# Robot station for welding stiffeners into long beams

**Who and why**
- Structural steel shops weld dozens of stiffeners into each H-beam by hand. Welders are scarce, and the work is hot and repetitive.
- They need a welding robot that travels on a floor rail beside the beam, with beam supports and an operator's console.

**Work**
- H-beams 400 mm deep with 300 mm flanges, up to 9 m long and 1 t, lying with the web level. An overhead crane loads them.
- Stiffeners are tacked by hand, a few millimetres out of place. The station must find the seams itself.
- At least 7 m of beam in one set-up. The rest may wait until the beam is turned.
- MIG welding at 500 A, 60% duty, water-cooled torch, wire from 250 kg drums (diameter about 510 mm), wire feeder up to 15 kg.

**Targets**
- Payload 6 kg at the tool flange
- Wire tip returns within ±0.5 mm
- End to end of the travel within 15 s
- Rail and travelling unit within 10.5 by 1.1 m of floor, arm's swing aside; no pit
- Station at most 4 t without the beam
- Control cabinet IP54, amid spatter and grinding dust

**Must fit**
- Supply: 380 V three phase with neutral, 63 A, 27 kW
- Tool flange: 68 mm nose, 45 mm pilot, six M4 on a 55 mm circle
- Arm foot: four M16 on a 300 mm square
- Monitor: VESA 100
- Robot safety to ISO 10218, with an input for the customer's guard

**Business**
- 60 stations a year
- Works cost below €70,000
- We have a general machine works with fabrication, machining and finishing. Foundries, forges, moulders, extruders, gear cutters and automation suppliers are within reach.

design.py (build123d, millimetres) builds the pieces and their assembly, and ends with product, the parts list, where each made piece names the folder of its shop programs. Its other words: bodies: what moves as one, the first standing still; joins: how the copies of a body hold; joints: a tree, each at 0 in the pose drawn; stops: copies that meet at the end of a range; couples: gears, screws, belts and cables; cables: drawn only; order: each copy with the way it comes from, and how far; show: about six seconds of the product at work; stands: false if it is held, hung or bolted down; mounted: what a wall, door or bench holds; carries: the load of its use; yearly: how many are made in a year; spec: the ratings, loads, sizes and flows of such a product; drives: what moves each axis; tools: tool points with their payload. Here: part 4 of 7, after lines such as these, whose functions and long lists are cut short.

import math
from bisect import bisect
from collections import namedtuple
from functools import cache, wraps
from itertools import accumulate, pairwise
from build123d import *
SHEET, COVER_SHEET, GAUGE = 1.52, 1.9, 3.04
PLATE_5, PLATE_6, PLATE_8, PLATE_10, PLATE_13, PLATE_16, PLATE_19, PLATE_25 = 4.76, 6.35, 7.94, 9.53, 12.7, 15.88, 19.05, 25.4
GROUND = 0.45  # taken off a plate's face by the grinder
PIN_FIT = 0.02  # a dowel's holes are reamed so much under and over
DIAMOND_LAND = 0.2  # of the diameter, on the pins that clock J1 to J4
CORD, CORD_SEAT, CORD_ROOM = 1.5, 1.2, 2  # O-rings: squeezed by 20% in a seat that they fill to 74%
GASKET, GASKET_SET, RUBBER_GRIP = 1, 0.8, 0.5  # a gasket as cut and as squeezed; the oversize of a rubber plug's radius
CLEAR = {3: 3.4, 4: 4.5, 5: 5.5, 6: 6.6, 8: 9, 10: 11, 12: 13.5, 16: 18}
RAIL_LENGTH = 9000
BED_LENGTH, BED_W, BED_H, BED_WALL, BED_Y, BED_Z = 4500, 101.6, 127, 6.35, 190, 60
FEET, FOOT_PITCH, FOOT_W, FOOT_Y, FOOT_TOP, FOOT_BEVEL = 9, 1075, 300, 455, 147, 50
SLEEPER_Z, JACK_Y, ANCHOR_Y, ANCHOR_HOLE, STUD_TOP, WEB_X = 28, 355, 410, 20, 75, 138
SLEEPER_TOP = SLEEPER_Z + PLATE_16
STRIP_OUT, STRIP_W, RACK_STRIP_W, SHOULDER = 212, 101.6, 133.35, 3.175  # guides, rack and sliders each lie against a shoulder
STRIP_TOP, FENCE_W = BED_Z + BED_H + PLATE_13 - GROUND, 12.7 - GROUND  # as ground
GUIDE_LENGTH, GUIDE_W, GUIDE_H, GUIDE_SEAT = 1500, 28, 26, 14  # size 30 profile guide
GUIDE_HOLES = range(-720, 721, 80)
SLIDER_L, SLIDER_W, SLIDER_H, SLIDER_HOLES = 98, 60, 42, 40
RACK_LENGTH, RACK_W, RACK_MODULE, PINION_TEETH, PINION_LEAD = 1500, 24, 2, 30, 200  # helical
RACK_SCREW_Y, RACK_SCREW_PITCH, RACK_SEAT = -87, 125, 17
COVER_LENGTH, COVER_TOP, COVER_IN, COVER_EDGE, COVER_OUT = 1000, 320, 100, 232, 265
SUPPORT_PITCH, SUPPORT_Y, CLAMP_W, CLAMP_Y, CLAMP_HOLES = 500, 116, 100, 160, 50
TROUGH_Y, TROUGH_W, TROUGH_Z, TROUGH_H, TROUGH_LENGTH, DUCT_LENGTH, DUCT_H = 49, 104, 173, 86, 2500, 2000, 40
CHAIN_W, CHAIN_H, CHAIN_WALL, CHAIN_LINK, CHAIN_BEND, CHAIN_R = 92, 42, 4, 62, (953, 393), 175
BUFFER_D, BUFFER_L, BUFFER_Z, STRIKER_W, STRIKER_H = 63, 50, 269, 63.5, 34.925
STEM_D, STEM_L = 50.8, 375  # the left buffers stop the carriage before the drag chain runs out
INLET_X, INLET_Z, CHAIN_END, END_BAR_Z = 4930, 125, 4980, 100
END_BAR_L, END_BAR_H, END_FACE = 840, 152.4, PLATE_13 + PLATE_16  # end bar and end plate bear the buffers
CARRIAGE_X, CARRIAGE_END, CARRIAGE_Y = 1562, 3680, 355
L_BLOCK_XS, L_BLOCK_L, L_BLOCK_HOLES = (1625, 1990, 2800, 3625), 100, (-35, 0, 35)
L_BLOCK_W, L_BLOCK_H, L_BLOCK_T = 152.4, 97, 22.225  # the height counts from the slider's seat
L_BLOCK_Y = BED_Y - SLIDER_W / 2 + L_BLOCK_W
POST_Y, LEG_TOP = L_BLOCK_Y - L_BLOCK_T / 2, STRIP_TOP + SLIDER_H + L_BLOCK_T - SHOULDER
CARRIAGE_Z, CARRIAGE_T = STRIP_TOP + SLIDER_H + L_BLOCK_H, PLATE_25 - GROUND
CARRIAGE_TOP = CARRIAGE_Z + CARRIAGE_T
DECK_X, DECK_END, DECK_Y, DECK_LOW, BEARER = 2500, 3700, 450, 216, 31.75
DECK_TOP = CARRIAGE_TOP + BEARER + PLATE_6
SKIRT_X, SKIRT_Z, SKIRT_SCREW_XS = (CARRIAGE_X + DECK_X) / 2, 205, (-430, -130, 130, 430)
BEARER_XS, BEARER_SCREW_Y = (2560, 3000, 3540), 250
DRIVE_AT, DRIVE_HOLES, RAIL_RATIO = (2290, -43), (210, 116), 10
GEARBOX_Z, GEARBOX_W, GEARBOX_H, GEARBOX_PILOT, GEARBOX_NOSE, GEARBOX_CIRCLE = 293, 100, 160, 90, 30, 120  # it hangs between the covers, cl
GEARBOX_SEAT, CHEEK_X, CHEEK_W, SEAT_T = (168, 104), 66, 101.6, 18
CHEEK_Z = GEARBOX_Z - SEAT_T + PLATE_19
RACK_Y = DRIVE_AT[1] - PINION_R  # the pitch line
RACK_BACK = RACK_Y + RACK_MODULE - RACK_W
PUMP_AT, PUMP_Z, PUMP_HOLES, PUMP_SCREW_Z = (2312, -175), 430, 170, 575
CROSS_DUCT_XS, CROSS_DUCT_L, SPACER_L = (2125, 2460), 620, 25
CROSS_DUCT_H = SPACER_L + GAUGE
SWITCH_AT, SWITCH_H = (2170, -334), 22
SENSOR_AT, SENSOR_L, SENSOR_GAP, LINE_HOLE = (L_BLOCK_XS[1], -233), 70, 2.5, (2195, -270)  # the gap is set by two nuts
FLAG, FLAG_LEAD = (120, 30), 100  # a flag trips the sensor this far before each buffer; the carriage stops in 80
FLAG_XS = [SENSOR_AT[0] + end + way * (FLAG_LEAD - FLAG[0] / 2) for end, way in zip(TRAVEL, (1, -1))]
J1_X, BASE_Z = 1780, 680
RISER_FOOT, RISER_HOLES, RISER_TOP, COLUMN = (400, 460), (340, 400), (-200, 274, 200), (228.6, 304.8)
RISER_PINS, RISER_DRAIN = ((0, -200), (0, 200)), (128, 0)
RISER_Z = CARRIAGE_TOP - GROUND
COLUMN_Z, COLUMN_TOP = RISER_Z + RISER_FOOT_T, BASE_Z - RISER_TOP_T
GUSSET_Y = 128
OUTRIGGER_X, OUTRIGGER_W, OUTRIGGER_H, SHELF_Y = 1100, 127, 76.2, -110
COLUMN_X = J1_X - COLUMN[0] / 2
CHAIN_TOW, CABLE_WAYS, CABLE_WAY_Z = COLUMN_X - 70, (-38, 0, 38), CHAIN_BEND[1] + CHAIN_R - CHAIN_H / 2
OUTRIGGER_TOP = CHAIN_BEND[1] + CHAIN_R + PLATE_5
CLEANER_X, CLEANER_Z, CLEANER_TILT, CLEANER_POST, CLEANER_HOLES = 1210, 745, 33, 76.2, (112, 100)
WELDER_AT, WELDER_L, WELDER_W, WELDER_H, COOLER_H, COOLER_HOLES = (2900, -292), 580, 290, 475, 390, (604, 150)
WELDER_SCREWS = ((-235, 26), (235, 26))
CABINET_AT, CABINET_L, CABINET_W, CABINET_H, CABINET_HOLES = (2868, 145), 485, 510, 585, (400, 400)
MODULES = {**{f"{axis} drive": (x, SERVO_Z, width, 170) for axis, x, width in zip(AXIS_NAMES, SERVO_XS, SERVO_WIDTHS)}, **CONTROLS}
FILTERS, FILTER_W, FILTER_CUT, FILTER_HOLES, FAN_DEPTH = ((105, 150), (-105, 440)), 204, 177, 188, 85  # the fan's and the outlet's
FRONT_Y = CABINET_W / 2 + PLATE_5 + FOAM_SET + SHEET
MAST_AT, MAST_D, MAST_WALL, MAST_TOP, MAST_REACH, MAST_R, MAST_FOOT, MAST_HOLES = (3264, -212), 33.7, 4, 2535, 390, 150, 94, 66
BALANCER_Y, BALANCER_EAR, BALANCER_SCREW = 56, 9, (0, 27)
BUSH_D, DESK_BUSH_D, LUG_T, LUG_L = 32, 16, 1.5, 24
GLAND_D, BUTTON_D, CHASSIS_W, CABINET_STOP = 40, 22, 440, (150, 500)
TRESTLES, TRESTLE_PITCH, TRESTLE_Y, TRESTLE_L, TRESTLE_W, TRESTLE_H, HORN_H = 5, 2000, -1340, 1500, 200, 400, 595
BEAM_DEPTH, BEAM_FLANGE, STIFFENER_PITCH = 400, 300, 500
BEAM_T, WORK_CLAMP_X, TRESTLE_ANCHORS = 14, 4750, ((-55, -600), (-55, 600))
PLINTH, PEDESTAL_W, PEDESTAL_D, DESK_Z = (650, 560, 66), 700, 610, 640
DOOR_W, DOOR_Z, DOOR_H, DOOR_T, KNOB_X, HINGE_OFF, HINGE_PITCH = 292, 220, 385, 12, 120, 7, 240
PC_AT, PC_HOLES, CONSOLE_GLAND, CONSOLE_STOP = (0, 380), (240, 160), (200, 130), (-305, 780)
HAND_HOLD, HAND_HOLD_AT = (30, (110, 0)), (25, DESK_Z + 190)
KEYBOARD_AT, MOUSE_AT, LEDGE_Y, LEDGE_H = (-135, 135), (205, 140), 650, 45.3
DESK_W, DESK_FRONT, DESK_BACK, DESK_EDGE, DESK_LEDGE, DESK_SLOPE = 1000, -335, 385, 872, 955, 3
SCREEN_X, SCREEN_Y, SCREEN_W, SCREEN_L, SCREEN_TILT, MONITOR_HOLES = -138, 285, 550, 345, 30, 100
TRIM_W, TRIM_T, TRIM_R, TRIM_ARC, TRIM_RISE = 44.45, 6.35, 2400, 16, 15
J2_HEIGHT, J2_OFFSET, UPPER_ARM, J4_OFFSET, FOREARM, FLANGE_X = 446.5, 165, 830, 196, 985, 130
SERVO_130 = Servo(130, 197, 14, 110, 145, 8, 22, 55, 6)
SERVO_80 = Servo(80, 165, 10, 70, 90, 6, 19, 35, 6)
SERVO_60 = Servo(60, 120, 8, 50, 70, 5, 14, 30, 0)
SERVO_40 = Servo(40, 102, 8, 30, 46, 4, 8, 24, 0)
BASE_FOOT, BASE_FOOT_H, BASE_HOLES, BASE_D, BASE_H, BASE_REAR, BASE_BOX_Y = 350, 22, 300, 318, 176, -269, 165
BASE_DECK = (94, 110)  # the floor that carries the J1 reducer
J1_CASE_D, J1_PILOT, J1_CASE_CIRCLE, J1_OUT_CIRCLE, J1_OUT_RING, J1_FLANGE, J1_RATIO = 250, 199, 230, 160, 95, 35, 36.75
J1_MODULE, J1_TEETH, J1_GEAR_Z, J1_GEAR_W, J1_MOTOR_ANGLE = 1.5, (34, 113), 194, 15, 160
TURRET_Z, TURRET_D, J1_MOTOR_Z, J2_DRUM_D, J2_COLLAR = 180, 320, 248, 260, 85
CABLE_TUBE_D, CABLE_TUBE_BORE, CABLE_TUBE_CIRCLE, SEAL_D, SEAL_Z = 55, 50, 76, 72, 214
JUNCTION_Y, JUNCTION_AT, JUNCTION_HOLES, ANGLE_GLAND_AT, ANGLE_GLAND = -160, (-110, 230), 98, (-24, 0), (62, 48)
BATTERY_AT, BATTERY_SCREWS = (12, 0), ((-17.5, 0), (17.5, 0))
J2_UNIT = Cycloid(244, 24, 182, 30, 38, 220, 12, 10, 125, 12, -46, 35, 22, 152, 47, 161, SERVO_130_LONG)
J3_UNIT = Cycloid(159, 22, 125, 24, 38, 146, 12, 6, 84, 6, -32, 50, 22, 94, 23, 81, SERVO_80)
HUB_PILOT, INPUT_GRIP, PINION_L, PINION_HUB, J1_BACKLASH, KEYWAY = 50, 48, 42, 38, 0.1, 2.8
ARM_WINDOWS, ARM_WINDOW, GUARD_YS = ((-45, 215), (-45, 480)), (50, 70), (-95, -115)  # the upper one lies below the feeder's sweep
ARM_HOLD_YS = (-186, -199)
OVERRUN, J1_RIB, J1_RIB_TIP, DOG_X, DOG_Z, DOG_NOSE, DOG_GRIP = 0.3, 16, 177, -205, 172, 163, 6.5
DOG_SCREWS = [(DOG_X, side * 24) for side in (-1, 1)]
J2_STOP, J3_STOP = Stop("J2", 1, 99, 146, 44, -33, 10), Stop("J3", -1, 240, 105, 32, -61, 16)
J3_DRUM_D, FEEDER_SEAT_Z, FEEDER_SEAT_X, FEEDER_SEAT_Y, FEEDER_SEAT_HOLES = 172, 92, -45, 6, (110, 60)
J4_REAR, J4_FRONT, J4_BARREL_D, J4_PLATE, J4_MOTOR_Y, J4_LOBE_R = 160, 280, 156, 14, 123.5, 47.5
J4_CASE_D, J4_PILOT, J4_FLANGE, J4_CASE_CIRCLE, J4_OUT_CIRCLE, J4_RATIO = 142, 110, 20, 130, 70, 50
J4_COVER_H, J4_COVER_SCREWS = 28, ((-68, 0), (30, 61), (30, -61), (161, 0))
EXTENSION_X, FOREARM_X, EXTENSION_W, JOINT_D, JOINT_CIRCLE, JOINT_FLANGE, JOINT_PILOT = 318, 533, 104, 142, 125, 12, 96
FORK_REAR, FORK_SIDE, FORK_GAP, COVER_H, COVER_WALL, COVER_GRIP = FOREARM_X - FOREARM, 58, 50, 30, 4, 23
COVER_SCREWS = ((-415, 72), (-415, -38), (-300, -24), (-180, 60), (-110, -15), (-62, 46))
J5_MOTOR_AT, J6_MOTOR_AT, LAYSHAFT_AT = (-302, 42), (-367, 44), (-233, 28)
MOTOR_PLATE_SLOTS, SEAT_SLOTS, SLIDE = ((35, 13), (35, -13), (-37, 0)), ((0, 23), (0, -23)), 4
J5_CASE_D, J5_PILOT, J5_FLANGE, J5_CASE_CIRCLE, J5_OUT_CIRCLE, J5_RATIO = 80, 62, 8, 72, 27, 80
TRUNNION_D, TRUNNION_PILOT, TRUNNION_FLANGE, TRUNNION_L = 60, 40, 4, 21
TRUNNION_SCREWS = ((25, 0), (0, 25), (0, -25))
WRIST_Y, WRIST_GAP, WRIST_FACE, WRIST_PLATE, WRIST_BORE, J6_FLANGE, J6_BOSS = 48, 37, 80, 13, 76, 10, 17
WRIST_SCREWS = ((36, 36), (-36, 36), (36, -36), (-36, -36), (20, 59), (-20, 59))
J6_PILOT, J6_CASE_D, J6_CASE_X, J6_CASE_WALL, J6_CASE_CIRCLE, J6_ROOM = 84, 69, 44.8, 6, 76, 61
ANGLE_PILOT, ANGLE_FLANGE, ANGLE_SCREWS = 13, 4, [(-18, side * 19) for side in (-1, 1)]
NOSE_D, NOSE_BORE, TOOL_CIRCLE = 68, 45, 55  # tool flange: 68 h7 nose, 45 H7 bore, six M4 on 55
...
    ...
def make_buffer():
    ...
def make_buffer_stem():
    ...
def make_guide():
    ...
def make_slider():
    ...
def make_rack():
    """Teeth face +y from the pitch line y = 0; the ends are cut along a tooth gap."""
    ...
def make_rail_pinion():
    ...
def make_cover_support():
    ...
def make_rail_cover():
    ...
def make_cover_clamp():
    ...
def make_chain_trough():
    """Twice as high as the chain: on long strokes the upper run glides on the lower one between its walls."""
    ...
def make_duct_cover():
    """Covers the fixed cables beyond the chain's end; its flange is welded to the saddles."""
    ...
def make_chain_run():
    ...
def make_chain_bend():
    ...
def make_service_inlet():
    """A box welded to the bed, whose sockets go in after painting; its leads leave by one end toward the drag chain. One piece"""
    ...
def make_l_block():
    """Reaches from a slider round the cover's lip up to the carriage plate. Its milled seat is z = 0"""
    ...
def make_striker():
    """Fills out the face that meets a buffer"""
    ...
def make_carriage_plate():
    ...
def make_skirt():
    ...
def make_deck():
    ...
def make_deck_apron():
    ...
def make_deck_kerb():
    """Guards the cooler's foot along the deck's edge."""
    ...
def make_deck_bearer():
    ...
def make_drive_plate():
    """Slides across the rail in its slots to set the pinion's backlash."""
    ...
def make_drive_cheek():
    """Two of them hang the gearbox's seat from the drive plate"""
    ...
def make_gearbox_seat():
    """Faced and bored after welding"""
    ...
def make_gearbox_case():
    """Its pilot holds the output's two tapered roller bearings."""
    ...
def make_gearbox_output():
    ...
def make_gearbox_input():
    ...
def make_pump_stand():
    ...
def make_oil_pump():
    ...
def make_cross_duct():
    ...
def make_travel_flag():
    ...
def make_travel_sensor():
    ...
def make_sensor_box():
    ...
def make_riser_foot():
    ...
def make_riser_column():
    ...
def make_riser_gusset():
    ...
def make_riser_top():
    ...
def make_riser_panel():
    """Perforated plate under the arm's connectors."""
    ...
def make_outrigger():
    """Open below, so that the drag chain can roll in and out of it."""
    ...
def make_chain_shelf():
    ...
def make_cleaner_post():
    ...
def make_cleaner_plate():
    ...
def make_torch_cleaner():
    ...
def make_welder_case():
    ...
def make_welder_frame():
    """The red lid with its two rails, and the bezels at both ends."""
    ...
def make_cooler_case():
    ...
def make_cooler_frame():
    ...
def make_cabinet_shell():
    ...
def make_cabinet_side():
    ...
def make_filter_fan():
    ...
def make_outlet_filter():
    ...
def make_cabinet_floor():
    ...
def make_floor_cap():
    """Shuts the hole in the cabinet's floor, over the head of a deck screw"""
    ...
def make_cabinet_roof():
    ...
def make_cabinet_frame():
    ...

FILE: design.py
@piece
def make_balancer():
    """Spring balancer for the wire conduit, on its tube clamp."""
    with BuildPart() as balancer:
        turned([(0, -24), (56, -24, 14), (56, 24, 14), (0, 24)], on("+X", 0, [(0, -84)]))
        rod("Z", 14, -172, -MAST_D / 2 - 2)
        rod("Y", MAST_D + 10, -12, 12, bore=MAST_D)
        block(-BALANCER_EAR, BALANCER_EAR, -12, 12, MAST_D / 2 + 1, BALANCER_SCREW[1] + 7)
        block(-1, 1, -12, 12, 0, MAST_D + 2, mode=CUT)  # slit between the clamp's ears
        rod("X", CLEAR[6], 0, BALANCER_EAR, [BALANCER_SCREW], CUT)
        tap(on("+X", -1, [BALANCER_SCREW]), 6, BALANCER_EAR - 1, through=True)
    return balancer.part


# ======== Trestles and the workpiece

@piece
def make_trestle_flange():
    with BuildPart() as flange:
        plate((TRESTLE_W, TRESTLE_L), PLATE_13)
        break_edges(flange, *broad_faces(flange))
    return flange.part


@piece
def make_trestle_sole():
    with BuildPart() as sole:
        plate((TRESTLE_W, TRESTLE_L), PLATE_13)
        rod("Z", ANCHOR_HOLE, 0, PLATE_13, TRESTLE_ANCHORS, CUT)
        break_edges(sole, *broad_faces(sole))
    return sole.part


@piece
def make_trestle_web():
    with BuildPart() as web:
        block(-PLATE_8 / 2, PLATE_8 / 2, -TRESTLE_L / 2, TRESTLE_L / 2, PLATE_13, TRESTLE_H - PLATE_13)
    return web.part


@piece
def make_trestle_horn():
    r = TRESTLE_W / 2
    with BuildPart() as horn:
        prism("Y", contour([(-r, 0, 0), (r, 0, 0), (0, HORN_H - r, r)]), TRESTLE_L / 2, TRESTLE_L / 2 + PLATE_10)
    return horn.part


@piece
def make_workpiece():
    y, z = BEAM_DEPTH / 2, BEAM_FLANGE / 2
    with BuildPart() as beam:
        prism("X", polygon(*both_sides((y - BEAM_T, -5, 22), (y - BEAM_T, -z), (y, -z), (y, z), (y - BEAM_T, z), (y - BEAM_T, 5, 22))), 0, RAIL_LENGTH)
        with Locations((RAIL_LENGTH / 2, 0, z / 2)):
            with GridLocations(STIFFENER_PITCH, 0, RAIL_LENGTH // STIFFENER_PITCH - 1, 1):
                Box(10, BEAM_DEPTH - 10, z)
    return beam.part


@piece
def make_work_clamp():
    """A brass G-clamp that is screwed tight on the beam's bare flange, whose lower outer edge is the origin"""
    with BuildPart() as clamp:
        prism("X", polygon((0, 48), (0, -6), (-44, -6), (-44, 48), (-62, 48, 6), (-62, -28, 14), (20, -28, 14), (20, 48, 6)), -15, 15)
        turned([(0, BEAM_T), (12, BEAM_T), (12, BEAM_T + 6), (6, BEAM_T + 8), (6, 100), (0, 100)], on("-Y", 0, [(0, 32)]))  # spindle and pad
        rod("X", 7, -40, 40, [(-92, 32)])
        rod("Y", 26, 18, 60, [(0, -6)])  # the return cable's lug
    return clamp.part


# ======== Console

@piece
def make_console_plinth():
    w, d, h = PLINTH
    with BuildPart() as plinth:
        prism("Y", folded(both_sides((w / 2, 0), (w / 2, h)), COVER_SHEET), 6 - d / 2, d / 2 - 6)
        prism("X", folded(both_sides((d / 2, 0), (d / 2, h)), COVER_SHEET), 6 - w / 2, w / 2 - 6)
    return plinth.part


@piece
def make_pedestal_floor():
    with BuildPart() as floor:
        plate((PEDESTAL_W + 8, PEDESTAL_D + 10), GAUGE, 3, z=PLINTH[2])
        break_edges(floor, *broad_faces(floor))
    return floor.part


@piece
def make_pedestal_shell():
    x, y = PEDESTAL_W / 2, PEDESTAL_D / 2
    with BuildPart() as shell:
        prism("Z", folded(both_sides((x, -y), (x, y)), SHEET), PLINTH[2] + GAUGE, DESK_Z)
        rod("Y", GLAND_D + 0.5, y - SHEET, y, [CONSOLE_GLAND], CUT)
        rod("Y", CLEAR[5], y - SHEET, y, corners(PC_HOLES, PC_AT), CUT)
        rod("Y", CLEAR[6], y - SHEET, y, [CONSOLE_EARTH], CUT)
    return shell.part


@piece
def make_pedestal_front():
    x, y = PEDESTAL_W / 2 + 2, -PEDESTAL_D / 2
    with BuildPart() as front:
        block(-x, x, y - SHEET, y, PLINTH[2] + GAUGE, DESK_Z)
        prism("Y", contour(oblong(12 - DOOR_W, DOOR_W - 12, DOOR_Z + 12, DOOR_Z + DOOR_H - 12, 6)), y - SHEET, y, CUT)
    return front.part


def console_door(knob):
    """A shallow tray about its middle, with its face toward -y."""
    x, z = DOOR_W / 2 - 1.5, DOOR_H / 2
    with BuildPart() as door:
        prism("Z", folded(both_sides((-x, 0), (-x, -DOOR_T)), SHEET), 5 - z, z - 5)
        prism("X", folded([(0, z), (-DOOR_T, z), (-DOOR_T, -z), (0, -z)], SHEET), 5 - x, x - 5)
        if knob:
            rod("Y", CLEAR[5], -DOOR_T, 0, [(KNOB_X, 0)], CUT)
    return door.part


@piece
def make_left_door():
    return console_door(knob=False)


@piece
def make_right_door():
    return console_door(knob=True)


@piece
def make_computer():
    """Holds the model import and the weld process library"""
    with BuildPart() as computer:
        plate((300, 220), 110, 6)
        tap(on("-Z", 0, corners(PC_HOLES)), 5, 11)
    return computer.part


@piece
def make_door_knob():
    with BuildPart() as knob:
        turned([(0, 0), (7, 0), (6, 10), (11, 14), (11, 22, 3), (0, 22)])
        tap(on("-Z", 0), 5, 13)
    return knob.part


@piece
def make_hinge_pin():
    """The fixed half of a weld-on hinge."""
    with BuildPart() as half:
        turned([(0, -50), (6, -50), (6, -20.1), (3, -20.1), (3, 20.1), (6, 20.1), (6, 50), (0, 50)])
        for side in (-1, 1):
            block(-2, 2, 0, DOOR_T + 1, side * 22, side * 50)
    return half.part


@piece
def make_hinge_barrel():
    with BuildPart() as half:
        block(0, HINGE_OFF, 3.5, 8, -20, 20)
        rod("Z", 12, -20, 20)
        rod("Z", 6.1, -20, 20, mode=CUT)
    return half.part


@piece
def make_desk_tray():
    line = [(DESK_FRONT, DESK_EDGE), (DESK_FRONT, DESK_Z), (DESK_BACK, DESK_Z), (DESK_BACK, DESK_LEDGE)]
    with BuildPart() as tray:
        prism("X", folded(line, SHEET), -DESK_W / 2, DESK_W / 2)
        plate((480, 400), SHEET, 20, z=DESK_Z, mode=CUT)  # cable way
    return tray.part


@piece
def make_desk_top():
    """In the plane of the desk, from its front edge: the work surface, the upstand and the rear ledge."""
    back = Vector(0, DESK_BACK - DESK_FRONT, DESK_LEDGE - DESK_EDGE).rotate(Axis.X, -DESK_SLOPE)
    with BuildPart() as top:
        prism("X", folded([(0, 0), (LEDGE_Y, 0), (LEDGE_Y, LEDGE_H), (back.Y, LEDGE_H)], SHEET), -DESK_W / 2, DESK_W / 2)
        plate((220, 190), SHEET, 15, (SCREEN_X, SCREEN_Y + 190), mode=CUT)  # opening under the screen
        rod("Z", DESK_BUSH_D, 0, SHEET, DESK_HOLES, CUT)
    return top.part


def desk_side(stop):
    outline = polygon((DESK_FRONT - 3, DESK_Z - 3, 5), (DESK_BACK + 3, DESK_Z - 3, 5), (DESK_BACK + 3, DESK_LEDGE + 8, 5), (40, DESK_LEDGE + 8, 2000), (DESK_FRONT - 3, DESK_EDGE + 4, 5))
    with BuildPart() as side:
        prism("X", outline, -GAUGE / 2, GAUGE / 2)
        slots("X", *HAND_HOLD, -GAUGE / 2, GAUGE / 2, [HAND_HOLD_AT])
        if stop:
            rod("X", BUTTON_D + 0.4, -GAUGE / 2, GAUGE / 2, [CONSOLE_STOP], CUT)
        break_edges(side, *broad_faces(side))
    return side.part


@piece
def make_left_desk_side():
    return desk_side(stop=True)


@piece
def make_right_desk_side():
    return desk_side(stop=False)


@piece
def make_desk_panel():
    """The raised field on each side of the desk."""
    front, back, low = DESK_FRONT + 60, DESK_BACK - 75, DESK_Z + 30
    with BuildPart() as panel:
        prism("X", polygon((front, low, 5), (back, low, 5), (back, DESK_LEDGE - 55, 5), (front, DESK_EDGE - 20, 5)), -SHEET / 2, SHEET / 2)
        slots("X", *HAND_HOLD, -SHEET / 2, SHEET / 2, [HAND_HOLD_AT])
    return panel.part


@piece
def make_desk_trim():
    """A flat bar rolled to a shallow bow; it starts at the origin and heads along +y."""
    with BuildPart() as trim:
        with BuildSketch(Plane.XZ):
            Rectangle(TRIM_W, TRIM_T)
        revolve(axis=Axis((0, 0, -TRIM_R), (-1, 0, 0)), revolution_arc=TRIM_ARC)
    return trim.part


@piece
def make_ledge_trim():
    with BuildPart() as trim:
        plate((600, TRIM_W), GAUGE, 12)
    return trim.part


@piece
def make_screen_hood():
    """In the plane of the desk: the sloping face and its back."""
    y, z = polar(SCREEN_L, SCREEN_TILT)
    with BuildPart() as hood:
        prism("X", folded([(0, 0), (y, z), (y, 0)], SHEET), -SCREEN_W / 2, SCREEN_W / 2)
        with Locations(Rot(SCREEN_TILT, 0, 0) * Pos(0, SCREEN_L / 2, 0)):
            Cylinder(20, 10, mode=CUT)
            with GridLocations(MONITOR_HOLES, MONITOR_HOLES, 2, 2):  # VESA 100
                Cylinder(CLEAR[4] / 2, 10, mode=CUT)
    return hood.part


@piece
def make_screen_cheek():
    y, z = polar(SCREEN_L, SCREEN_TILT)
    with BuildPart() as cheek:
        prism("X", polygon((-6, 0), (y + 4, 0), (y + 4, z + 7, 4), (-6, 2)), -GAUGE / 2, GAUGE / 2)
    return cheek.part


@piece
def make_monitor():
    with BuildPart() as monitor:
        plate((450, 290), 30, 8)
        plate((404, 240), 3, z=27, mode=CUT)
        tap(on("-Z", 0, corners(MONITOR_HOLES)), 4, 10)
    return monitor.part


@piece
def make_monitor_glass():
    with BuildPart() as glass:
        plate((401, 237), 2, z=27)
    return glass.part


@piece
def make_keyboard():
    with BuildPart() as keyboard:
        plate((490, 165), 14, 8)
        with BuildSketch(Plane.XY.offset(14)):
            with GridLocations(24, 26, 19, 5):
                Rectangle(19, 20)
        extrude(amount=7)
    return keyboard.part


@piece
def make_mouse():
    with BuildPart() as mouse:
        drafted("Z", [(0, 24, 28), (0, -22, 32)], 0, 34, r=22, draft=5)
    return mouse.part


# ======== Screws and other small parts

HEADS = {3: (5.5, 2.5), 4: (7, 3), 5: (8.5, 4), 6: (10, 5), 8: (13, 6), 10: (16, 8), 12: (18, 10), 16: (24, 14)}  # head and key


@cache
def screw(standard, m, length):
    """ISO 4762 cap screw, ISO 7380 button screw or ISO 4026 set screw."""
    d, key = HEADS[m]
    tip = min(0.12 * m, 0.6)
    head = {"ISO4762": [(d / 2, 0), (d / 2, 0.9 * m), (d / 2 - 0.1 * m, m)], "ISO7380": [(m / 2 + 2.25, 0), (m / 2 + 2.25, 0.1 * m), (0.7 * m, 0.38 * m), (0.45 * m, 0.55 * m)],
            "ISO4026": []}[standard]
    top, key = (head[-1][1], key - (standard == "ISO7380")) if head else (0, m / 2)
    with BuildPart() as bolt:
        turned([(0, -length), (m / 2 - tip, -length), (m / 2, tip - length), (m / 2, 0), *head, (0, top)])
        with BuildSketch(Plane.XY.offset(top)):
            RegularPolygon(key / 2, 6, major_radius=False)
        extrude(amount=-0.45 * m, mode=CUT)
    return bolt.part


def hexagon(m, height):
    with BuildSketch() as outline:
        RegularPolygon(HEADS[m][0] / 2, 6, major_radius=False)
        Circle(m / 2, mode=CUT)
    prism("Z", outline.sketch.face(), 0, height)


def plain_nut(m, height):
    with BuildPart() as nut:
        hexagon(m, height)
    return nut.part


def dowel(d, length):
    with BuildPart() as pin:
        turned([(0, 0), (0.45 * d, 0), (d / 2, 0.15 * d), (d / 2, length - 0.15 * d), (0.45 * d, length), (0, length)])
    return pin.part


def diamond_pin(d, length):
    """Its shank is pressed in. Its head bears on two lands along y, and leaves 0.1 each way along x, toward the pilot that centres the link"""
    r, land = d / 2, DIAMOND_LAND * d / 2
    with BuildPart() as pin:
        add(dowel(d, length))
        with BuildSketch(Plane.XY.offset(length / 2)):
            Circle(d)
            add(polygon(*both_sides((land, -r), (land, -0.9 * r), (0.8 * r, 0), (land, 0.9 * r), (land, r))), mode=CUT)
        extrude(amount=length / 2, mode=CUT)
        rod("Z", 2 * d, length / 2, length, mode=CUT, bore=d - PIN_FIT)
    return pin.part


@piece
def make_lock_nut():
    with BuildPart() as nut:
        hexagon(6, 5.2)
        rod("Z", 9.4, 5.2, 7, bore=6, end_d=8)
    return nut.part


@piece
def make_earth_lug():
    with BuildPart() as lug:
        prism("Z", contour([(0, 0, 6), (14, 0, 3)]), 0, LUG_T)
        rod("X", 7, LUG_L / 2, LUG_L, [(0, 4)])
        rod("Z", 6.4, 0, LUG_T, mode=CUT)
    return lug.part


def o_ring(bore):
    with BuildPart() as seal:
        Torus((bore + CORD) / 2, CORD / 2)
    return seal.part


def bush(hole):
    r = hole / 2
    with BuildPart() as grommet:
        turned([(r - 2.5, -10), (r - 0.5, -10), (r + RUBBER_GRIP, -8), (r + RUBBER_GRIP, 0), (r + 2, 0), (r + 2, 2, 1), (r - 2.5, 2, 1)])
    return grommet.part


def cap(m, length):
    return "ISO4762", m, length


def button(m, length):
    return "ISO7380", m, length


def grub(m, length):
    return "ISO4026", m, length


def within(frames, places):
    return [frame * place for frame in (frames if isinstance(frames, (list, tuple)) else [frames]) for place in places]


def across(xs, place=Location()):
    """A place on the far side of the rail at each x, then the same on the near side."""
    return [Pos(x, 0, 0) * side * place for side in SIDES for x in xs]


def lengths(each):
    return [RAIL_LENGTH / 2 + x for x in along(RAIL_LENGTH, each)]


# ======== Where the pieces stand

ENDS = (Rot(0, 0, 180), Pos(RAIL_LENGTH, 0, 0))
FENCES = [*across(lengths(BED_LENGTH), Pos(0, BED_Y - GUIDE_W / 2, STRIP_TOP + GROUND)), *(Pos(x, RACK_BACK, STRIP_TOP + GROUND) for x in lengths(BED_LENGTH))]
TRESTLE_SOLES = [Pos(x, TRESTLE_Y, 0) for x in TRESTLE_XS]
ANCHORS = [*((place, SLEEPER_TOP) for place in across(FOOT_XS, Pos(0, ANCHOR_Y, 0))),
           *((place, PLATE_13) for place in within(TRESTLE_SOLES, on("+Z", 0, TRESTLE_ANCHORS)))]  # each with the height of its washer
WORK_CLAMP = Pos(WORK_CLAMP_X, TRESTLE_Y + BEAM_DEPTH / 2, TRESTLE_H)
SERVICE_INLET = spot("-Y", -BED_Y - BED_W / 2, (INLET_X, INLET_Z))
J1_FRAME = TURRET * Pos(0, 0, TURRET_Z)
J1_MOTOR = TURRET * Pos(*J1_MOTOR_AT, J1_MOTOR_Z)
J1_ROTOR = J1_MOTOR * Rot(0, 0, J1_MOTOR_ANGLE + 180 / J1_TEETH[0])
J1_PINION = J1_ROTOR * Pos(0, 0, -SERVO_130.reach)
J2_FRAME, J2_MOTOR = UPPER * spot("-Y", J2_UNIT.face), UPPER * spot("+Y", J2_UNIT.motor)
J3_FRAME, J3_MOTOR = ELBOW * spot("-Y", J3_UNIT.face), ELBOW * spot("+Y", J3_UNIT.motor)
J4_FRAME, J4_MOTOR = ELBOW * spot("+X", J4_FRONT, J4_AT), ELBOW * spot("+X", J4_REAR + J4_PLATE, J4_MOTOR_AT)
J1_STATOR, J2_STATOR, J3_STATOR = J1_MOTOR * Rot(0, 0, 180), J2_MOTOR * Rot(0, 0, 90), J3_MOTOR * Rot(0, 0, 90)
# Each motor's pulley is turned over, so that its belt runs between two flanges
J4_BACK, J4_MOTOR_PULLEY = ELBOW * spot("-X", J4_REAR, J4_AT), ELBOW * spot("+X", J4_REAR - 2 * pulley_middle(PULLEY_24), J4_MOTOR_AT) * Rot(0, 0, 180)
MOTOR_PULLEY_Y = OUTER_BELT_Y + 2 * pulley_middle(PULLEY_16)
EXTENSION = ELBOW * Pos(EXTENSION_X, 0, J4_OFFSET)
J5_FRAME, TRUNNION, BEARING_SEAT = FORE * spot("+Y", FORK_SIDE), FORE * spot("-Y", -FORK_SIDE), FORE * spot("-Y", -FORK_SIDE, LAYSHAFT_AT)
MOTOR_FLANGES = [FORE * spot("+Y", FORK_SIDE, J5_MOTOR_AT), FORE * spot("-Y", -FORK_SIDE, J6_MOTOR_AT)]
WRIST_MOTORS = within(MOTOR_FLANGES, [Rot(180, 0, 0)])
WRIST_STATORS = [WRIST_MOTORS[0] * Rot(0, 0, 180), WRIST_MOTORS[1]]  # with their plugs down
PULLEYS_16 = within(FORE, [spot("-Y", MOTOR_PULLEY_Y, J5_MOTOR_AT), spot("+Y", -MOTOR_PULLEY_Y, J6_MOTOR_AT), spot("-Y", -INNER_BELT_Y, LAYSHAFT_AT)])
PULLEYS_20 = within(FORE, [spot("+Y", OUTER_BELT_Y), spot("-Y", -OUTER_BELT_Y, LAYSHAFT_AT), spot("-Y", -INNER_BELT_Y)])
SHAFT_COLLAR = Pos(0, 0, TRUNNION_FLANGE - TRUNNION_L)
SMALL_BEARINGS = within([TRUNNION, BEARING_SEAT], [SHAFT_COLLAR, Pos(0, 0, TRUNNION_FLANGE - BEARING_688[2])])
WRIST_BEARING, J4_BEARING = WRIST * spot("+Y", -WRIST_Y), ELBOW * spot("+X", J4_REAR, J4_AT)
J6_FRAME = WRIST * spot("+X", 0)
STOP_PADS = within(UPPER, [*pad_places(J2_STOP, (0, 0)), *pad_places(J3_STOP, (0, UPPER_ARM))])
# Hardened washers halve the pressure of the hub screws on the aluminium
HUB_WASHERS = [frame * place for frame, unit in ((J2_FRAME, J2_UNIT), (J3_FRAME, J3_UNIT)) for place in on("+Z", unit.length + unit.hub, ring(unit.out_count, unit.out_circle))]
# Washers bridge the slots of the parts that slide to set the rail's backlash and the belts' tension
DRIVE_WASHERS = within(DRIVE, on("+Z", 0, corners(DRIVE_HOLES)))
BELT_WASHERS = {"J4 motor": within(J4_MOTOR, on("+Z", SERVO_60.flange, ring(4, SERVO_60.circle))),
                "J5 motor flange": within(MOTOR_FLANGES[0], on("+Z", PLATE_5, MOTOR_PLATE_SLOTS)),
                "J6 motor flange": within(MOTOR_FLANGES[1], on("+Z", PLATE_5, MOTOR_PLATE_SLOTS)),
                "bearing seat": within(BEARING_SEAT, on("+Z", TRUNNION_FLANGE, SEAT_SLOTS))}
ON_WASHER_M4, ON_WASHER_M10 = [Pos(0, 0, 0.8)], [Pos(0, 0, 2)]
PANEL = ARM * spot("+X", PANEL_X) * Pos(0, 0, PANEL_T)  # z points into the base
PANEL_OUT = Pos(0, 0, -PANEL_T) * Rot(180, 0, 0)
JUNCTION = TURRET * spot("-Y", JUNCTION_Y, JUNCTION_AT)
BATTERY, BATTERY_GLAND = JUNCTION * spot("-Z", 0, BATTERY_AT), JUNCTION * Pos(*ANGLE_GLAND_AT, GAUGE)
FEEDER = ELBOW * Pos(FEEDER_X, 0, FEEDER_Z)
RISER_BUSHES = [*on("-X", COLUMN_X, [(TROUGH_Y + u, CABLE_WAY_Z) for u in CABLE_WAYS]), *on("+Y", COLUMN[1] / 2, [(J1_X + u, CABLE_WAY_Z) for u in CABLE_WAYS])]
BALANCER = Pos(MAST_AT[0], BALANCER_Y, MAST_TOP)
RAIL_MOTOR = GEARBOX_FACE * Pos(0, 0, GEARBOX_H)
MODULE_AT = {name: CABINET * spot("+Y", CHASSIS_Y, sizes[:2]) for name, sizes in MODULES.items()}
FAN, OUTLET = within(CABINET, on("+Y", FRONT_Y, FILTERS))
GLANDS = [*within(CABINET, on("-X", -CABINET_L / 2, CABINET_GLANDS)), CONSOLE * spot("+Y", PEDESTAL_D / 2, CONSOLE_GLAND)]
DESK_TOP = DESK * Pos(0, 0, SHEET)
MONITOR = DESK_TOP * SCREEN * Pos(0, SCREEN_L / 2, SHEET)
STOPS = [CABINET * spot("+Y", FRONT_Y, CABINET_STOP), CONSOLE * spot("-X", -DESK_W / 2 - GAUGE, CONSOLE_STOP)]
DOORS = within(CONSOLE * Pos(0, -PEDESTAL_D / 2 - SHEET, DOOR_Z + DOOR_H / 2), [Location(), Rot(0, 180, 0)])
HINGES = within(DOORS, [Pos(1.5 - DOOR_W - HINGE_OFF, -DOOR_T - 1, side * HINGE_PITCH / 2) for side in (-1, 1)])


def panel_face(points):
    return [PANEL * Pos(*at[:2]) * PANEL_OUT for at in points]


def set_screw(frame, kind, length):
    return [frame * spot("+X", kind.bore / 2 - FLAT + length, (0, pulley_middle(kind)))]


def centre_screw(frame, unit):
    return [frame * Pos(0, 0, unit.face - unit.motor + unit.servo.reach + INPUT_GRIP)]


# Each screwed joint: its body, its screw and their places. Screws without a lock nut go in with thread locker, plugs with sealant.
FIXINGS = {
    "cabinet earth": ("carriage", cap(6, 12), within(CABINET, on("-X", -CABINET_L / 2, [CABINET_EARTH]))),
    "front earth": ("carriage", cap(6, 12), within(CABINET, on("+Y", FRONT_Y, [FRONT_EARTH]))),
    "carriage earth": ("carriage", cap(6, 16), on("-Y", PUMP_AT[1], [CARRIAGE_EARTH])),
    "arm earth": ("carriage", cap(6, 16), panel_face([ARM_EARTH])),
    "console earth": ("ground", cap(6, 12), within(CONSOLE, on("+Y", PEDESTAL_D / 2, [CONSOLE_EARTH]))),
    "foot hoods": ("ground", button(6, 12), within(across(FOOT_XS), on("+Y", FOOT_Y + GAUGE, HOOD_SCREWS))),
    "guides": ("ground", cap(8, 25), across([x + u for x in lengths(GUIDE_LENGTH) for u in GUIDE_HOLES], Pos(0, BED_Y, STRIP_TOP + GUIDE_SEAT))),
    "racks": ("ground", cap(6, 25), on("+Z", STRIP_TOP + RACK_SEAT, [(x, RACK_SCREW_Y) for x in lengths(RACK_SCREW_PITCH)])),
    "rail covers": ("ground", button(6, 12), across([x + u for x in range(0, RAIL_LENGTH + 1, SUPPORT_PITCH) for u, _ in CLAMP_SCREWS if 0 < x + u < RAIL_LENGTH],
                                                    Pos(0, CLAMP_Y, COVER_TOP + GAUGE))),
    "end plates": ("ground", cap(12, 30), within(ENDS, on("+X", END_FACE, END_SCREWS))),
    "chain anchor": ("ground", cap(6, 16), on("+Z", TROUGH_Z + GAUGE + CHAIN_WALL, shifted(CHAIN_ANCHORS, (0, TROUGH_Y)))),
    "monitor": ("ground", cap(4, 10), within(MONITOR, on("-Z", -SHEET, corners(MONITOR_HOLES)))),
    "computer": ("ground", button(5, 10), within(CONSOLE, on("+Y", PEDESTAL_D / 2, corners(PC_HOLES, PC_AT)))),
    "knob": ("right door", cap(5, 12), [DOORS[1] * spot("+Y", SHEET - DOOR_T, (KNOB_X - DOOR_W / 2, 0))]),
    "sliders": ("carriage", cap(8, 30), within(across(L_BLOCK_XS[1:-1]), on("+Z", LEG_TOP, corners(SLIDER_HOLES, (0, BED_Y))))),
    "strikers": ("carriage", cap(8, 65), within(across(STRIKER_XS), on("+Z", LEG_TOP + STRIKER_H, corners(SLIDER_HOLES, (0, BED_Y))))),
    "carriage plate": ("carriage", cap(10, 40), on("+Z", CARRIAGE_TOP, L_BLOCK_SCREWS)),
    "skirts": ("carriage", button(6, 12), within(across([SKIRT_X]), on("+Y", CARRIAGE_Y + GAUGE, [(x, CARRIAGE_TOP - CARRIAGE_T / 2) for x in SKIRT_SCREW_XS]))),
    "deck": ("carriage", cap(8, 50), on("+Z", DECK_TOP, DECK_SCREWS)),
    "drive plate": ("carriage", cap(10, 30), within(DRIVE_WASHERS, ON_WASHER_M10)),
    "gearbox": ("carriage", cap(8, 30), within(GEARBOX_FACE, on("-Z", -SEAT_T, ring(4, GEARBOX_CIRCLE)))),
    "rail motor": ("carriage", cap(8, 25), within(RAIL_MOTOR, on("+Z", SERVO_130.flange, ring(4, SERVO_130.circle)))),
    "rail pinion": ("rail pinion", cap(12, 25), on("-Z", STRIP_TOP, [DRIVE_AT])),
    "pump stand": ("carriage", cap(6, 16), on("+Z", CARRIAGE_TOP + PLATE_6, PUMP_FOOT_SCREWS)),
    "pump": ("carriage", cap(6, 12), on("-Y", PUMP_AT[1] - 6, PUMP_SCREWS)),

    "ducts": ("carriage", cap(6, 40), on("+Z", CARRIAGE_TOP + CROSS_DUCT_H, DUCT_SPACERS)),
    "switch": ("carriage", cap(5, 30), on("+Z", CARRIAGE_TOP + SWITCH_H, shifted(SWITCH_SCREWS, SWITCH_AT))),
    "riser": ("carriage", cap(16, 40), on("+Z", COLUMN_Z, corners(RISER_HOLES, (J1_X, 0)))),
    "chain end": ("carriage", cap(6, 16), on("+Z", OUTRIGGER_TOP, CHAIN_SCREWS)),
    "cleaner": ("carriage", cap(8, 16), within(CLEANER, on("+Z", PLATE_10 + 8, corners(CLEANER_HOLES)))),
    "cooler": ("carriage", cap(6, 16), on("+Z", DECK_TOP + 8, corners(COOLER_HOLES, WELDER_AT))),
    "welder": ("carriage", cap(6, 12), [place for way, side in (("-Y", -1), ("+Y", 1))
                                        for place in within(Pos(*WELDER_AT, DECK_TOP + COOLER_H), on(way, side * (WELDER_W / 2 + 3), WELDER_SCREWS))]),
    "cabinet": ("carriage", cap(6, 10), on("+Z", DECK_TOP + GAUGE, corners(CABINET_HOLES, CABINET_AT))),
    "cabinet front": ("carriage", cap(4, 8), within(CABINET, on("+Y", FRONT_Y, CABINET_SCREWS))),
    "filters": ("carriage", cap(4, 10), within([FAN, OUTLET], on("-Z", -SHEET, corners(FILTER_HOLES)))),
    "modules": ("carriage", cap(4, 8), within(CABINET, on("+Y", CHASSIS_Y + 4, MODULE_SCREWS))),
    "mast": ("carriage", cap(6, 16), on("+Z", DECK_TOP + PLATE_8, corners(MAST_HOLES, MAST_AT))),
    "balancer": ("carriage", cap(6, 16), within(BALANCER, on("+X", BALANCER_EAR, [BALANCER_SCREW]))),
    "base": ("carriage", cap(16, 50), within(ARM, on("+Z", BASE_FOOT_H + 3, corners(BASE_HOLES)))),
    "J1 output": ("carriage", cap(12, 30), within(ARM, on("-Z", BASE_DECK[0], ring(6, J1_OUT_CIRCLE)))),
    "stop dog": ("carriage", cap(12, 25), within(ARM, on("+Z", DOG_Z + DOG_GRIP, DOG_SCREWS))),
    "cable tube": ("carriage", cap(4, 12), within(ARM, on("-Z", BASE_DECK[0] - 5, ring(3, CABLE_TUBE_CIRCLE)))),
    "panel": ("carriage", cap(5, 12), panel_face(PANEL_SCREWS)),
    "sockets": ("carriage", cap(4, 10), within(panel_face([*SOCKET_SCREWS, *corners(36, FEEDER_SOCKET), *corners(36, WELD_SOCKET)]), [Pos(0, 0, 5)])),
    "board": ("carriage", cap(3, 8), within(PANEL, on("+Z", STANDOFF_L + BOARD[2], corners(BOARD_HOLES, BOARD_AT)))),
    "J1 case": ("turret", cap(10, 50), within(J1_FRAME, on("-Z", -J1_FLANGE, J1_CASE_SCREWS))),
    "J1 motor": ("turret", cap(8, 25), within(J1_MOTOR, on("+Z", SERVO_130.flange, ring(4, SERVO_130.circle)))),
    "J1 pinion": ("J1 rotor", grub(6, 8), [J1_PINION * spot("-X", -PINION_HUB / 2, (0, PINION_L - 10))]),
    "grease plugs": ("turret", grub(8, 10), within(TURRET, on("+Z", SEAL_Z + 12, GREASE_PORTS))),
    "junction": ("turret", cap(5, 10), within(TURRET, on("-Y", JUNCTION_Y - GAUGE, JUNCTION_SCREWS))),
    "battery": ("turret", cap(3, 8), within(BATTERY, on("+Z", 5, BATTERY_SCREWS))),
    "J2 case": ("turret", cap(10, 40), within(J2_FRAME, on("+Z", J2_UNIT.flange, ring(J2_UNIT.count, J2_UNIT.circle)))),
    "J2 motor": ("turret", cap(8, 25), within(J2_MOTOR, on("+Z", SERVO_130.flange, ring(4, SERVO_130.circle)))),
    "J2 plugs": ("turret", grub(8, 10), within(J2_MOTOR, on("+Z", 0, ring(2, J2_UNIT.ports)))),
    "J2 input": ("J2 rotor", cap(6, 60), centre_screw(J2_FRAME, J2_UNIT)),
    "J2 hub": ("upper arm", cap(10, 40), within(HUB_WASHERS[:J2_UNIT.out_count], ON_WASHER_M10)),
    "J3 hub": ("upper arm", cap(10, 40), within(HUB_WASHERS[J2_UNIT.out_count:], ON_WASHER_M10)),
    "arm plugs": ("upper arm", grub(8, 8), [UPPER * spot("-Y", y + 6, at) for y, at in zip(ARM_HOLD_YS, ARM_WINDOWS)]),
    "J3 case": ("elbow", cap(6, 35), within(J3_FRAME, on("+Z", J3_UNIT.flange, ring(J3_UNIT.count, J3_UNIT.circle)))),
    "J3 motor": ("elbow", cap(6, 20), within(J3_MOTOR, on("+Z", SERVO_80.flange, ring(4, SERVO_80.circle)))),
    "J3 plugs": ("elbow", grub(8, 10), within(J3_MOTOR, on("+Z", 0, ring(2, J3_UNIT.ports)))),
    "J3 input": ("J3 rotor", cap(6, 60), centre_screw(J3_FRAME, J3_UNIT)),
    "J4 case": ("elbow", cap(5, 30), within(J4_FRAME, on("+Z", J4_FLANGE, ring(8, J4_CASE_CIRCLE)))),
    "J4 motor": ("elbow", cap(4, 16), within(BELT_WASHERS["J4 motor"], ON_WASHER_M4)),
    "J4 cover": ("elbow", cap(4, 30), within(J4_BACK, on("+Z", COVER_GRIP, J4_COVER_SCREWS))),
    "feeder bracket": ("elbow", cap(8, 16), within(ELBOW, on("+Z", FEEDER_SEAT_Z + PLATE_5, FEEDER_SEAT_SCREWS))),
    "feeder": ("elbow", cap(6, 20), within(FEEDER, on("+Z", 8, corners(FEEDER_HOLES)))),
    "J4 motor pulley": ("J4 rotor", grub(4, 8), set_screw(J4_MOTOR_PULLEY, PULLEY_24, 8)),
    "J4 pulley": ("J4 input", grub(4, 8), set_screw(J4_BACK, PULLEY_48, 8)),
    "extension": ("forearm", cap(6, 25), within(EXTENSION, on("+X", JOINT_FLANGE, ring(8, J4_OUT_CIRCLE)))),
    "forearm": ("forearm", cap(6, 20), within(FORE, on("-X", FORK_REAR - JOINT_FLANGE, JOINT_SCREWS))),
    "J5 cover": ("forearm", cap(4, 30), within(FORE, on("+Y", FORK_SIDE + GASKET_SET + COVER_GRIP, COVER_SCREWS))),
    "J6 cover": ("forearm", cap(4, 30), within(FORE, on("-Y", -FORK_SIDE - GASKET_SET - COVER_GRIP, COVER_SCREWS))),
    "J5 motor": ("forearm", cap(4, 12), within(MOTOR_FLANGES[0], on("+Z", PLATE_5, ring(4, SERVO_40.circle)))),
    "J6 motor": ("forearm", cap(4, 12), within(MOTOR_FLANGES[1], on("+Z", PLATE_5, ring(4, SERVO_40.circle)))),
    "J5 motor flange": ("forearm", cap(4, 12), within(BELT_WASHERS["J5 motor flange"], ON_WASHER_M4)),
    "J6 motor flange": ("forearm", cap(4, 12), within(BELT_WASHERS["J6 motor flange"], ON_WASHER_M4)),
    "J5 case": ("forearm", cap(3, 16), within(J5_FRAME, on("+Z", J5_FLANGE, ring(6, J5_CASE_CIRCLE)))),
    "trunnion": ("forearm", cap(4, 12), within(TRUNNION, on("+Z", TRUNNION_FLANGE, TRUNNION_SCREWS))),
    "bearing seat": ("forearm", cap(4, 12), within(BELT_WASHERS["bearing seat"], ON_WASHER_M4)),
    **{f"pulley 16-{k + 1}": (body, grub(3, 6), set_screw(PULLEYS_16[k], PULLEY_16, 6)) for k, body in enumerate(("J5 rotor", "J6 rotor", "J6 layshaft"))},
    **{f"pulley 20-{k + 1}": (body, grub(3, 6), set_screw(PULLEYS_20[k], PULLEY_20, 6)) for k, body in enumerate(("J5 input", "J6 layshaft", "J6 input"))},
    "J5 output": ("wrist", cap(4, 16), within(WRIST, on("-Y", WRIST_GAP, ring(6, J5_OUT_CIRCLE)))),
    "J6 gear case": ("wrist", cap(3, 12), within(J6_FRAME, on("-Z", WRIST_FACE - J6_CASE_WALL, ring(6, J6_CASE_CIRCLE)))),
    "J6 gearbox": ("wrist", cap(3, 10), within(J6_FRAME, on("-Z", J6_CASE_X - ANGLE_FLANGE, ANGLE_SCREWS))),
    "J6 cap": ("wrist", cap(4, 16), within(WRIST, on("+X", WRIST_FACE + J6_FLANGE, WRIST_SCREWS))),
    "tool flange": ("flange", cap(4, 30), within(J6_FRAME, on("+Z", NOSE_X + NOSE_GRIP, NOSE_SCREWS))),
    "torch mount": ("flange", cap(4, 16), within(TOOL, on("+X", 8, ring(6, TOOL_CIRCLE)))),
    "camera arm": ("flange", cap(5, 12), within(TOOL, on("+Z", MOUNT_PAD + PLATE_5, MOUNT_SCREWS))),
    "camera slide": ("flange", cap(5, 12), within(TOOL, on("-Y", CAMERA_SLIDE_Y - PLATE_5, [(x, CAMERA_PIVOT[1]) for x in SLIDE_SCREW_XS]))),
    "camera plate": ("flange", cap(5, 12), within(TOOL, on("-Y", CAMERA_SLIDE_Y, CAMERA_SCREWS))),
    "camera": ("flange", cap(4, 16), within(TOOL * CAMERA_PLACE, on("-Y", CAMERA_PLATE_Y, CAMERA_HOLES))),
}
# The wall under each earth lug, and all that each lock nut clamps
EARTHS = {"cabinet earth": SHEET, "front earth": SHEET, "carriage earth": PLATE_6, "arm earth": PANEL_T, "console earth": SHEET}
GRIPS = {**{joint: wall + LUG_T for joint, wall in EARTHS.items()}, "chain anchor": CHAIN_WALL + GAUGE, "chain end": PLATE_5 + CHAIN_WALL, "feeder": 8 + PLATE_5}
LUGS = {joint: FIXINGS[joint][2][0] * spot("-Z", -wall) for joint, wall in EARTHS.items()}
LOCK_NUTS = [(joint, place * spot("-Z", -grip)) for joint, grip in GRIPS.items() for place in FIXINGS[joint][2]]

# The O-rings that shut the grease rooms: body, bore, and the housing's face
O_RINGS = {
    "J1 output": ("carriage", J1_OUT_RING, ARM * spot("+Z", BASE_DECK[1])),
    "cable tube": ("carriage", CABLE_TUBE_D, ARM * spot("-Z", BASE_DECK[0])),
    "J1 case": ("turret", J1_PILOT, TURRET * spot("-Z", TURRET_Z)),
    "J1 motor": ("turret", SERVO_130.pilot, J1_MOTOR),
    "J2 case": ("turret", J2_UNIT.pilot, J2_FRAME),
    "J2 motor": ("turret", SERVO_130.pilot, J2_MOTOR),
    "J2 hub": ("upper arm", HUB_PILOT, J2_FRAME * spot("-Z", J2_UNIT.length)),
    "J3 hub": ("upper arm", HUB_PILOT, J3_FRAME * spot("-Z", J3_UNIT.length)),
    "J3 case": ("elbow", J3_UNIT.pilot, J3_FRAME),
    "J3 motor": ("elbow", SERVO_80.pilot, J3_MOTOR),
}
# The dowels: body, piece, the copy that each is set halfway into, and that copy's face
DOWEL_L = {4: 12, 6: 16, 10: 24}
DOWELS = {
    **{f"riser {k + 1}": ("carriage", "Dowel 10", "Carriage plate-1", place) for k, place in enumerate(on("+Z", RISER_Z, shifted(RISER_PINS, (J1_X, 0))))},
    "J1": ("carriage", "Diamond pin 10", "J1 reducer output-1", ARM * spot("-Z", BASE_DECK[1], J1_PIN)),
    "J2": ("upper arm", "Diamond pin 10", "J2 reducer output-1", J2_FRAME * Pos(J2_UNIT.out_circle / 2, 0, J2_UNIT.length)),
    "J3": ("upper arm", "Diamond pin 10", "J3 reducer output-1", J3_FRAME * Pos(J3_UNIT.out_circle / 2, 0, J3_UNIT.length)),
    "J4": ("forearm", "Diamond pin 6", "Extension-1", EXTENSION * spot("-X", 0, J4_PIN) * Rot(0, 0, 90)),
    "forearm": ("forearm", "Dowel 6", "Forearm-1", FORE * spot("-X", FORK_REAR, JOINT_PIN)),
    "J5": ("wrist", "Dowel 4", "J5 reducer output-1", WRIST * spot("-Y", WRIST_Y, J5_PIN)),
}
SCREW_NAMES = {"ISO4762": "Cap screw", "ISO7380": "Button screw", "ISO4026": "Set screw"}


def screw_name(kind):
    return f"{SCREW_NAMES[kind[0]]} M{kind[1]}x{kind[2]}"


def placed(places, shape):
    return [place * shape for place in places]


def screws(kind):
    return placed([place for _, used, places in FIXINGS.values() if used == kind for place in places], screw(*kind))


def o_rings(bore):
    return placed([face * Pos(0, 0, -CORD_SEAT / 2) for _, size, face in O_RINGS.values() if size == bore], o_ring(bore))


def o_ring_name(joint):
    bore = O_RINGS[joint][1]
    return f"O-ring {bore}-{[other for other in O_RINGS if O_RINGS[other][1] == bore].index(joint) + 1}"


def dowels(d, kind="Dowel", shape=dowel):
    return placed([face * Pos(0, 0, -DOWEL_L[d] / 2) for _, name, _, face in DOWELS.values() if name == f"{kind} {d}"], shape(d, DOWEL_L[d]))


def dowel_name(joint):
    name = DOWELS[joint][1]
    return f"{name}-{[other for other in DOWELS if DOWELS[other][1] == name].index(joint) + 1}"


def backing(name):
    """The names of the lug and the lock nuts behind one joint."""
    return [*(f"Earth lug-{k + 1}" for k, joint in enumerate(LUGS) if joint == name), *(f"Lock nut-{k + 1}" for k, (joint, _) in enumerate(LOCK_NUTS) if joint == name)]


def belt_washers(name):
    """The names of the washers under one joint's screws."""
    joints = [joint for joint, places in BELT_WASHERS.items() for _ in places]
    return [f"Washer M4-{k + 1}" for k, joint in enumerate(joints) if joint == name]


def fixing(name):
    """The names of one joint's screws."""
    _, kind, places = FIXINGS[name]
    before = sum(len(other) for _, used, other in list(FIXINGS.values())[:list(FIXINGS).index(name)] if used == kind)
    return [f"{screw_name(kind)}-{before + k + 1}" for k in range(len(places))]


if __name__ == "__main__":
    assembly = Compound(children=[
        *placed([Pos(x, 0, SLEEPER_Z) for x in FOOT_XS], make_sleeper()),  # Sleeper
        *placed(across(FOOT_XS, Pos(0, JACK_Y, 0)), make_levelling_foot()),  # Levelling foot
        *placed(across(FOOT_XS, Pos(0, JACK_Y, SLEEPER_TOP)), plain_nut(16, 8)),  # Foot nut
        *placed([place for place, _ in ANCHORS], make_floor_anchor()),  # Floor anchor
        *placed([place * Pos(0, 0, z) for place, z in ANCHORS], plain_ring(30, 17, 3)),  # Anchor washer
        *placed([place * Pos(0, 0, z + 3) for place, z in ANCHORS], plain_nut(16, 14.8)),  # Anchor nut
        *placed([Pos(x + side * WEB_X, 0, 0) for side in (-1, 1) for x in FOOT_XS], make_foot_web()),  # Foot web
        *placed(across(FOOT_XS), make_foot_hood()),  # Foot hood
        *placed(across(lengths(BED_LENGTH), Pos(0, BED_Y, BED_Z + BED_H / 2)), make_bed_tube()),  # Bed tube
        *placed([Pos(x, STRIP_OUT, STRIP_TOP) for x in lengths(BED_LENGTH)], make_guide_strip()),  # Guide strip
        *placed([Pos(x, -STRIP_OUT, STRIP_TOP) * SIDES[1] for x in lengths(BED_LENGTH)], make_rack_strip()),  # Rack strip
        *placed(FENCES, make_fence()),  # Fence
        *placed(across(lengths(GUIDE_LENGTH), Pos(0, BED_Y, STRIP_TOP)), make_guide()),  # Guide
        *placed([Pos(x, RACK_Y, STRIP_TOP) for x in lengths(RACK_LENGTH)], make_rack()),  # Rack
        *placed(ENDS, make_end_bar()),  # End bar
        ENDS[0] * make_left_end_plate(),  # Left end plate
        ENDS[1] * make_right_end_plate(),  # Right end plate
        *placed(within(ENDS[0], on("-X", PLATE_13, BUFFERS)), make_buffer_stem()),  # Buffer stem
        *placed(within([Pos(STEM_L, 0, 0) * ENDS[0], ENDS[1]], on("-X", PLATE_13, BUFFERS)), make_buffer()),  # Buffer
        *placed(across(SUPPORT_XS), make_cover_support()),  # Cover support
        *placed(across(lengths(COVER_LENGTH)), make_rail_cover()),  # Rail cover
        *placed(across(SUPPORT_XS), make_cover_clamp()),  # Cover clamp
        *placed([Pos(k * TROUGH_LENGTH, TROUGH_Y, TROUGH_Z) for k in (0, 1)], make_chain_trough()),  # Chain trough
        *placed([Pos(RAIL_LENGTH - k * DUCT_LENGTH, TROUGH_Y, TROUGH_Z) for k in (2, 1)], make_duct_cover()),  # Duct cover
        Pos(0, TROUGH_Y, 0) * make_chain_run(),  # Drag chain run
        Pos(0, TROUGH_Y, 0) * make_chain_bend(),  # Drag chain bend
        SERVICE_INLET * make_service_inlet(),  # Service inlet

        *placed(across(L_BLOCK_XS, Pos(0, BED_Y, STRIP_TOP)), make_slider()),  # Slider
        *placed(across(L_BLOCK_XS, Pos(0, L_BLOCK_Y, STRIP_TOP + SLIDER_H) * Rot(0, 0, 180)), make_l_block()),  # L-block
        *placed(across(STRIKER_XS, Pos(0, BED_Y, LEG_TOP)), make_striker()),  # Striker
        Pos(0, 0, CARRIAGE_TOP) * make_carriage_plate(),  # Carriage plate
        *placed(across([SKIRT_X]), make_skirt()),  # Skirt
        Location() * make_deck(),  # Deck
        Location() * make_deck_kerb(),  # Deck kerb
        *placed([Pos(DECK_X, 0, 0), Pos(DECK_END - PLATE_5, 0, 0)], make_deck_apron()),  # Deck apron
        *placed([Pos(x, 0, CARRIAGE_TOP) for x in BEARER_XS], make_deck_bearer()),  # Deck bearer
        DRIVE * make_drive_plate(),  # Drive plate
        *placed([Pos(DRIVE_AT[0] + side * CHEEK_X, DRIVE_AT[1], CHEEK_Z) for side in (-1, 1)], make_drive_cheek()),  # Drive cheek
        GEARBOX_FACE * make_gearbox_seat(),  # Gearbox seat
        GEARBOX_FACE * make_gearbox_case(),  # Rail gearbox case
        GEARBOX_FACE * make_gearbox_output(),  # Rail gearbox output
        GEARBOX_FACE * make_gearbox_input(),  # Rail gearbox input
        Pos(*DRIVE_AT, STRIP_TOP) * make_rail_pinion(),  # Rail pinion
        RAIL_MOTOR * make_servo_130_stator(),  # Rail stator
        RAIL_MOTOR * make_servo_130_rotor(),  # Rail rotor
        Location() * make_pump_stand(),  # Pump stand
        Pos(*PUMP_AT, 0) * make_oil_pump(),  # Oil pump
        *placed([Pos(x, 0, CARRIAGE_TOP) for x in CROSS_DUCT_XS], make_cross_duct()),  # Cross duct
        *placed(on("+Z", CARRIAGE_TOP, DUCT_SPACERS), plain_ring(12, 6.4, SPACER_L)),  # Duct spacer
        Pos(*SWITCH_AT, CARRIAGE_TOP) * make_sensor_box(),  # Sensor box
        Pos(*SENSOR_AT, STRIP_TOP + SENSOR_GAP) * make_travel_sensor(),  # Travel sensor
        *placed([spot("-Z", LEG_TOP - L_BLOCK_T, SENSOR_AT), spot("+Z", LEG_TOP, SENSOR_AT)], plain_nut(12, 6)),  # Sensor nut
        *placed([Pos(x, -STRIP_OUT - FLAG[1] / 2, BED_Z + BED_H) for x in FLAG_XS], make_travel_flag()),  # Travel flag
        *placed([*RISER_BUSHES, spot("+Z", CARRIAGE_TOP, LINE_HOLE)], bush(BUSH_D)),  # Cable bush

        Pos(J1_X, 0, RISER_Z) * make_riser_foot(),  # Riser foot
        Pos(J1_X, 0, COLUMN_Z) * make_riser_column(),  # Riser column
        *placed(within(across([J1_X]), [Pos(COLUMN[0] / 2, side * GUSSET_Y, COLUMN_Z) for side in (-1, 1)]), make_riser_gusset()),  # Riser gusset
        Pos(J1_X, 0, BASE_Z) * make_riser_top(),  # Riser top
        Pos(J1_X + RISER_TOP[1], 0, 0) * make_riser_panel(),  # Riser panel
        Pos(0, TROUGH_Y, OUTRIGGER_TOP) * make_outrigger(),  # Outrigger
        Pos(0, 0, OUTRIGGER_TOP - OUTRIGGER_H) * make_chain_shelf(),  # Chain shelf
        Pos(CLEANER_X, TROUGH_Y, CLEANER_Z) * make_cleaner_post(),  # Cleaner post
        CLEANER * make_cleaner_plate(),  # Cleaner plate
        CLEANER * Pos(0, 0, PLATE_10) * make_torch_cleaner(),  # Torch cleaner

        Pos(*WELDER_AT, DECK_TOP) * make_cooler_case(),  # Cooler case
        Pos(*WELDER_AT, DECK_TOP) * make_cooler_frame(),  # Cooler frame
        Pos(*WELDER_AT, DECK_TOP + COOLER_H) * make_welder_case(),  # Welder case
        Pos(*WELDER_AT, DECK_TOP + COOLER_H) * make_welder_frame(),  # Welder frame
        CABINET * make_cabinet_floor(),  # Cabinet floor
        Pos(BEARER_XS[1], BEARER_SCREW_Y, DECK_TOP + GAUGE) * make_floor_cap(),  # Floor cap
        CABINET * make_cabinet_shell(),  # Cabinet shell
        CABINET * make_cabinet_side(),  # Cabinet side
        FAN * make_filter_fan(),  # Filter fan
        OUTLET * make_outlet_filter(),  # Outlet filter
        CABINET * make_cabinet_roof(),  # Cabinet roof
        CABINET * make_cabinet_frame(),  # Cabinet frame
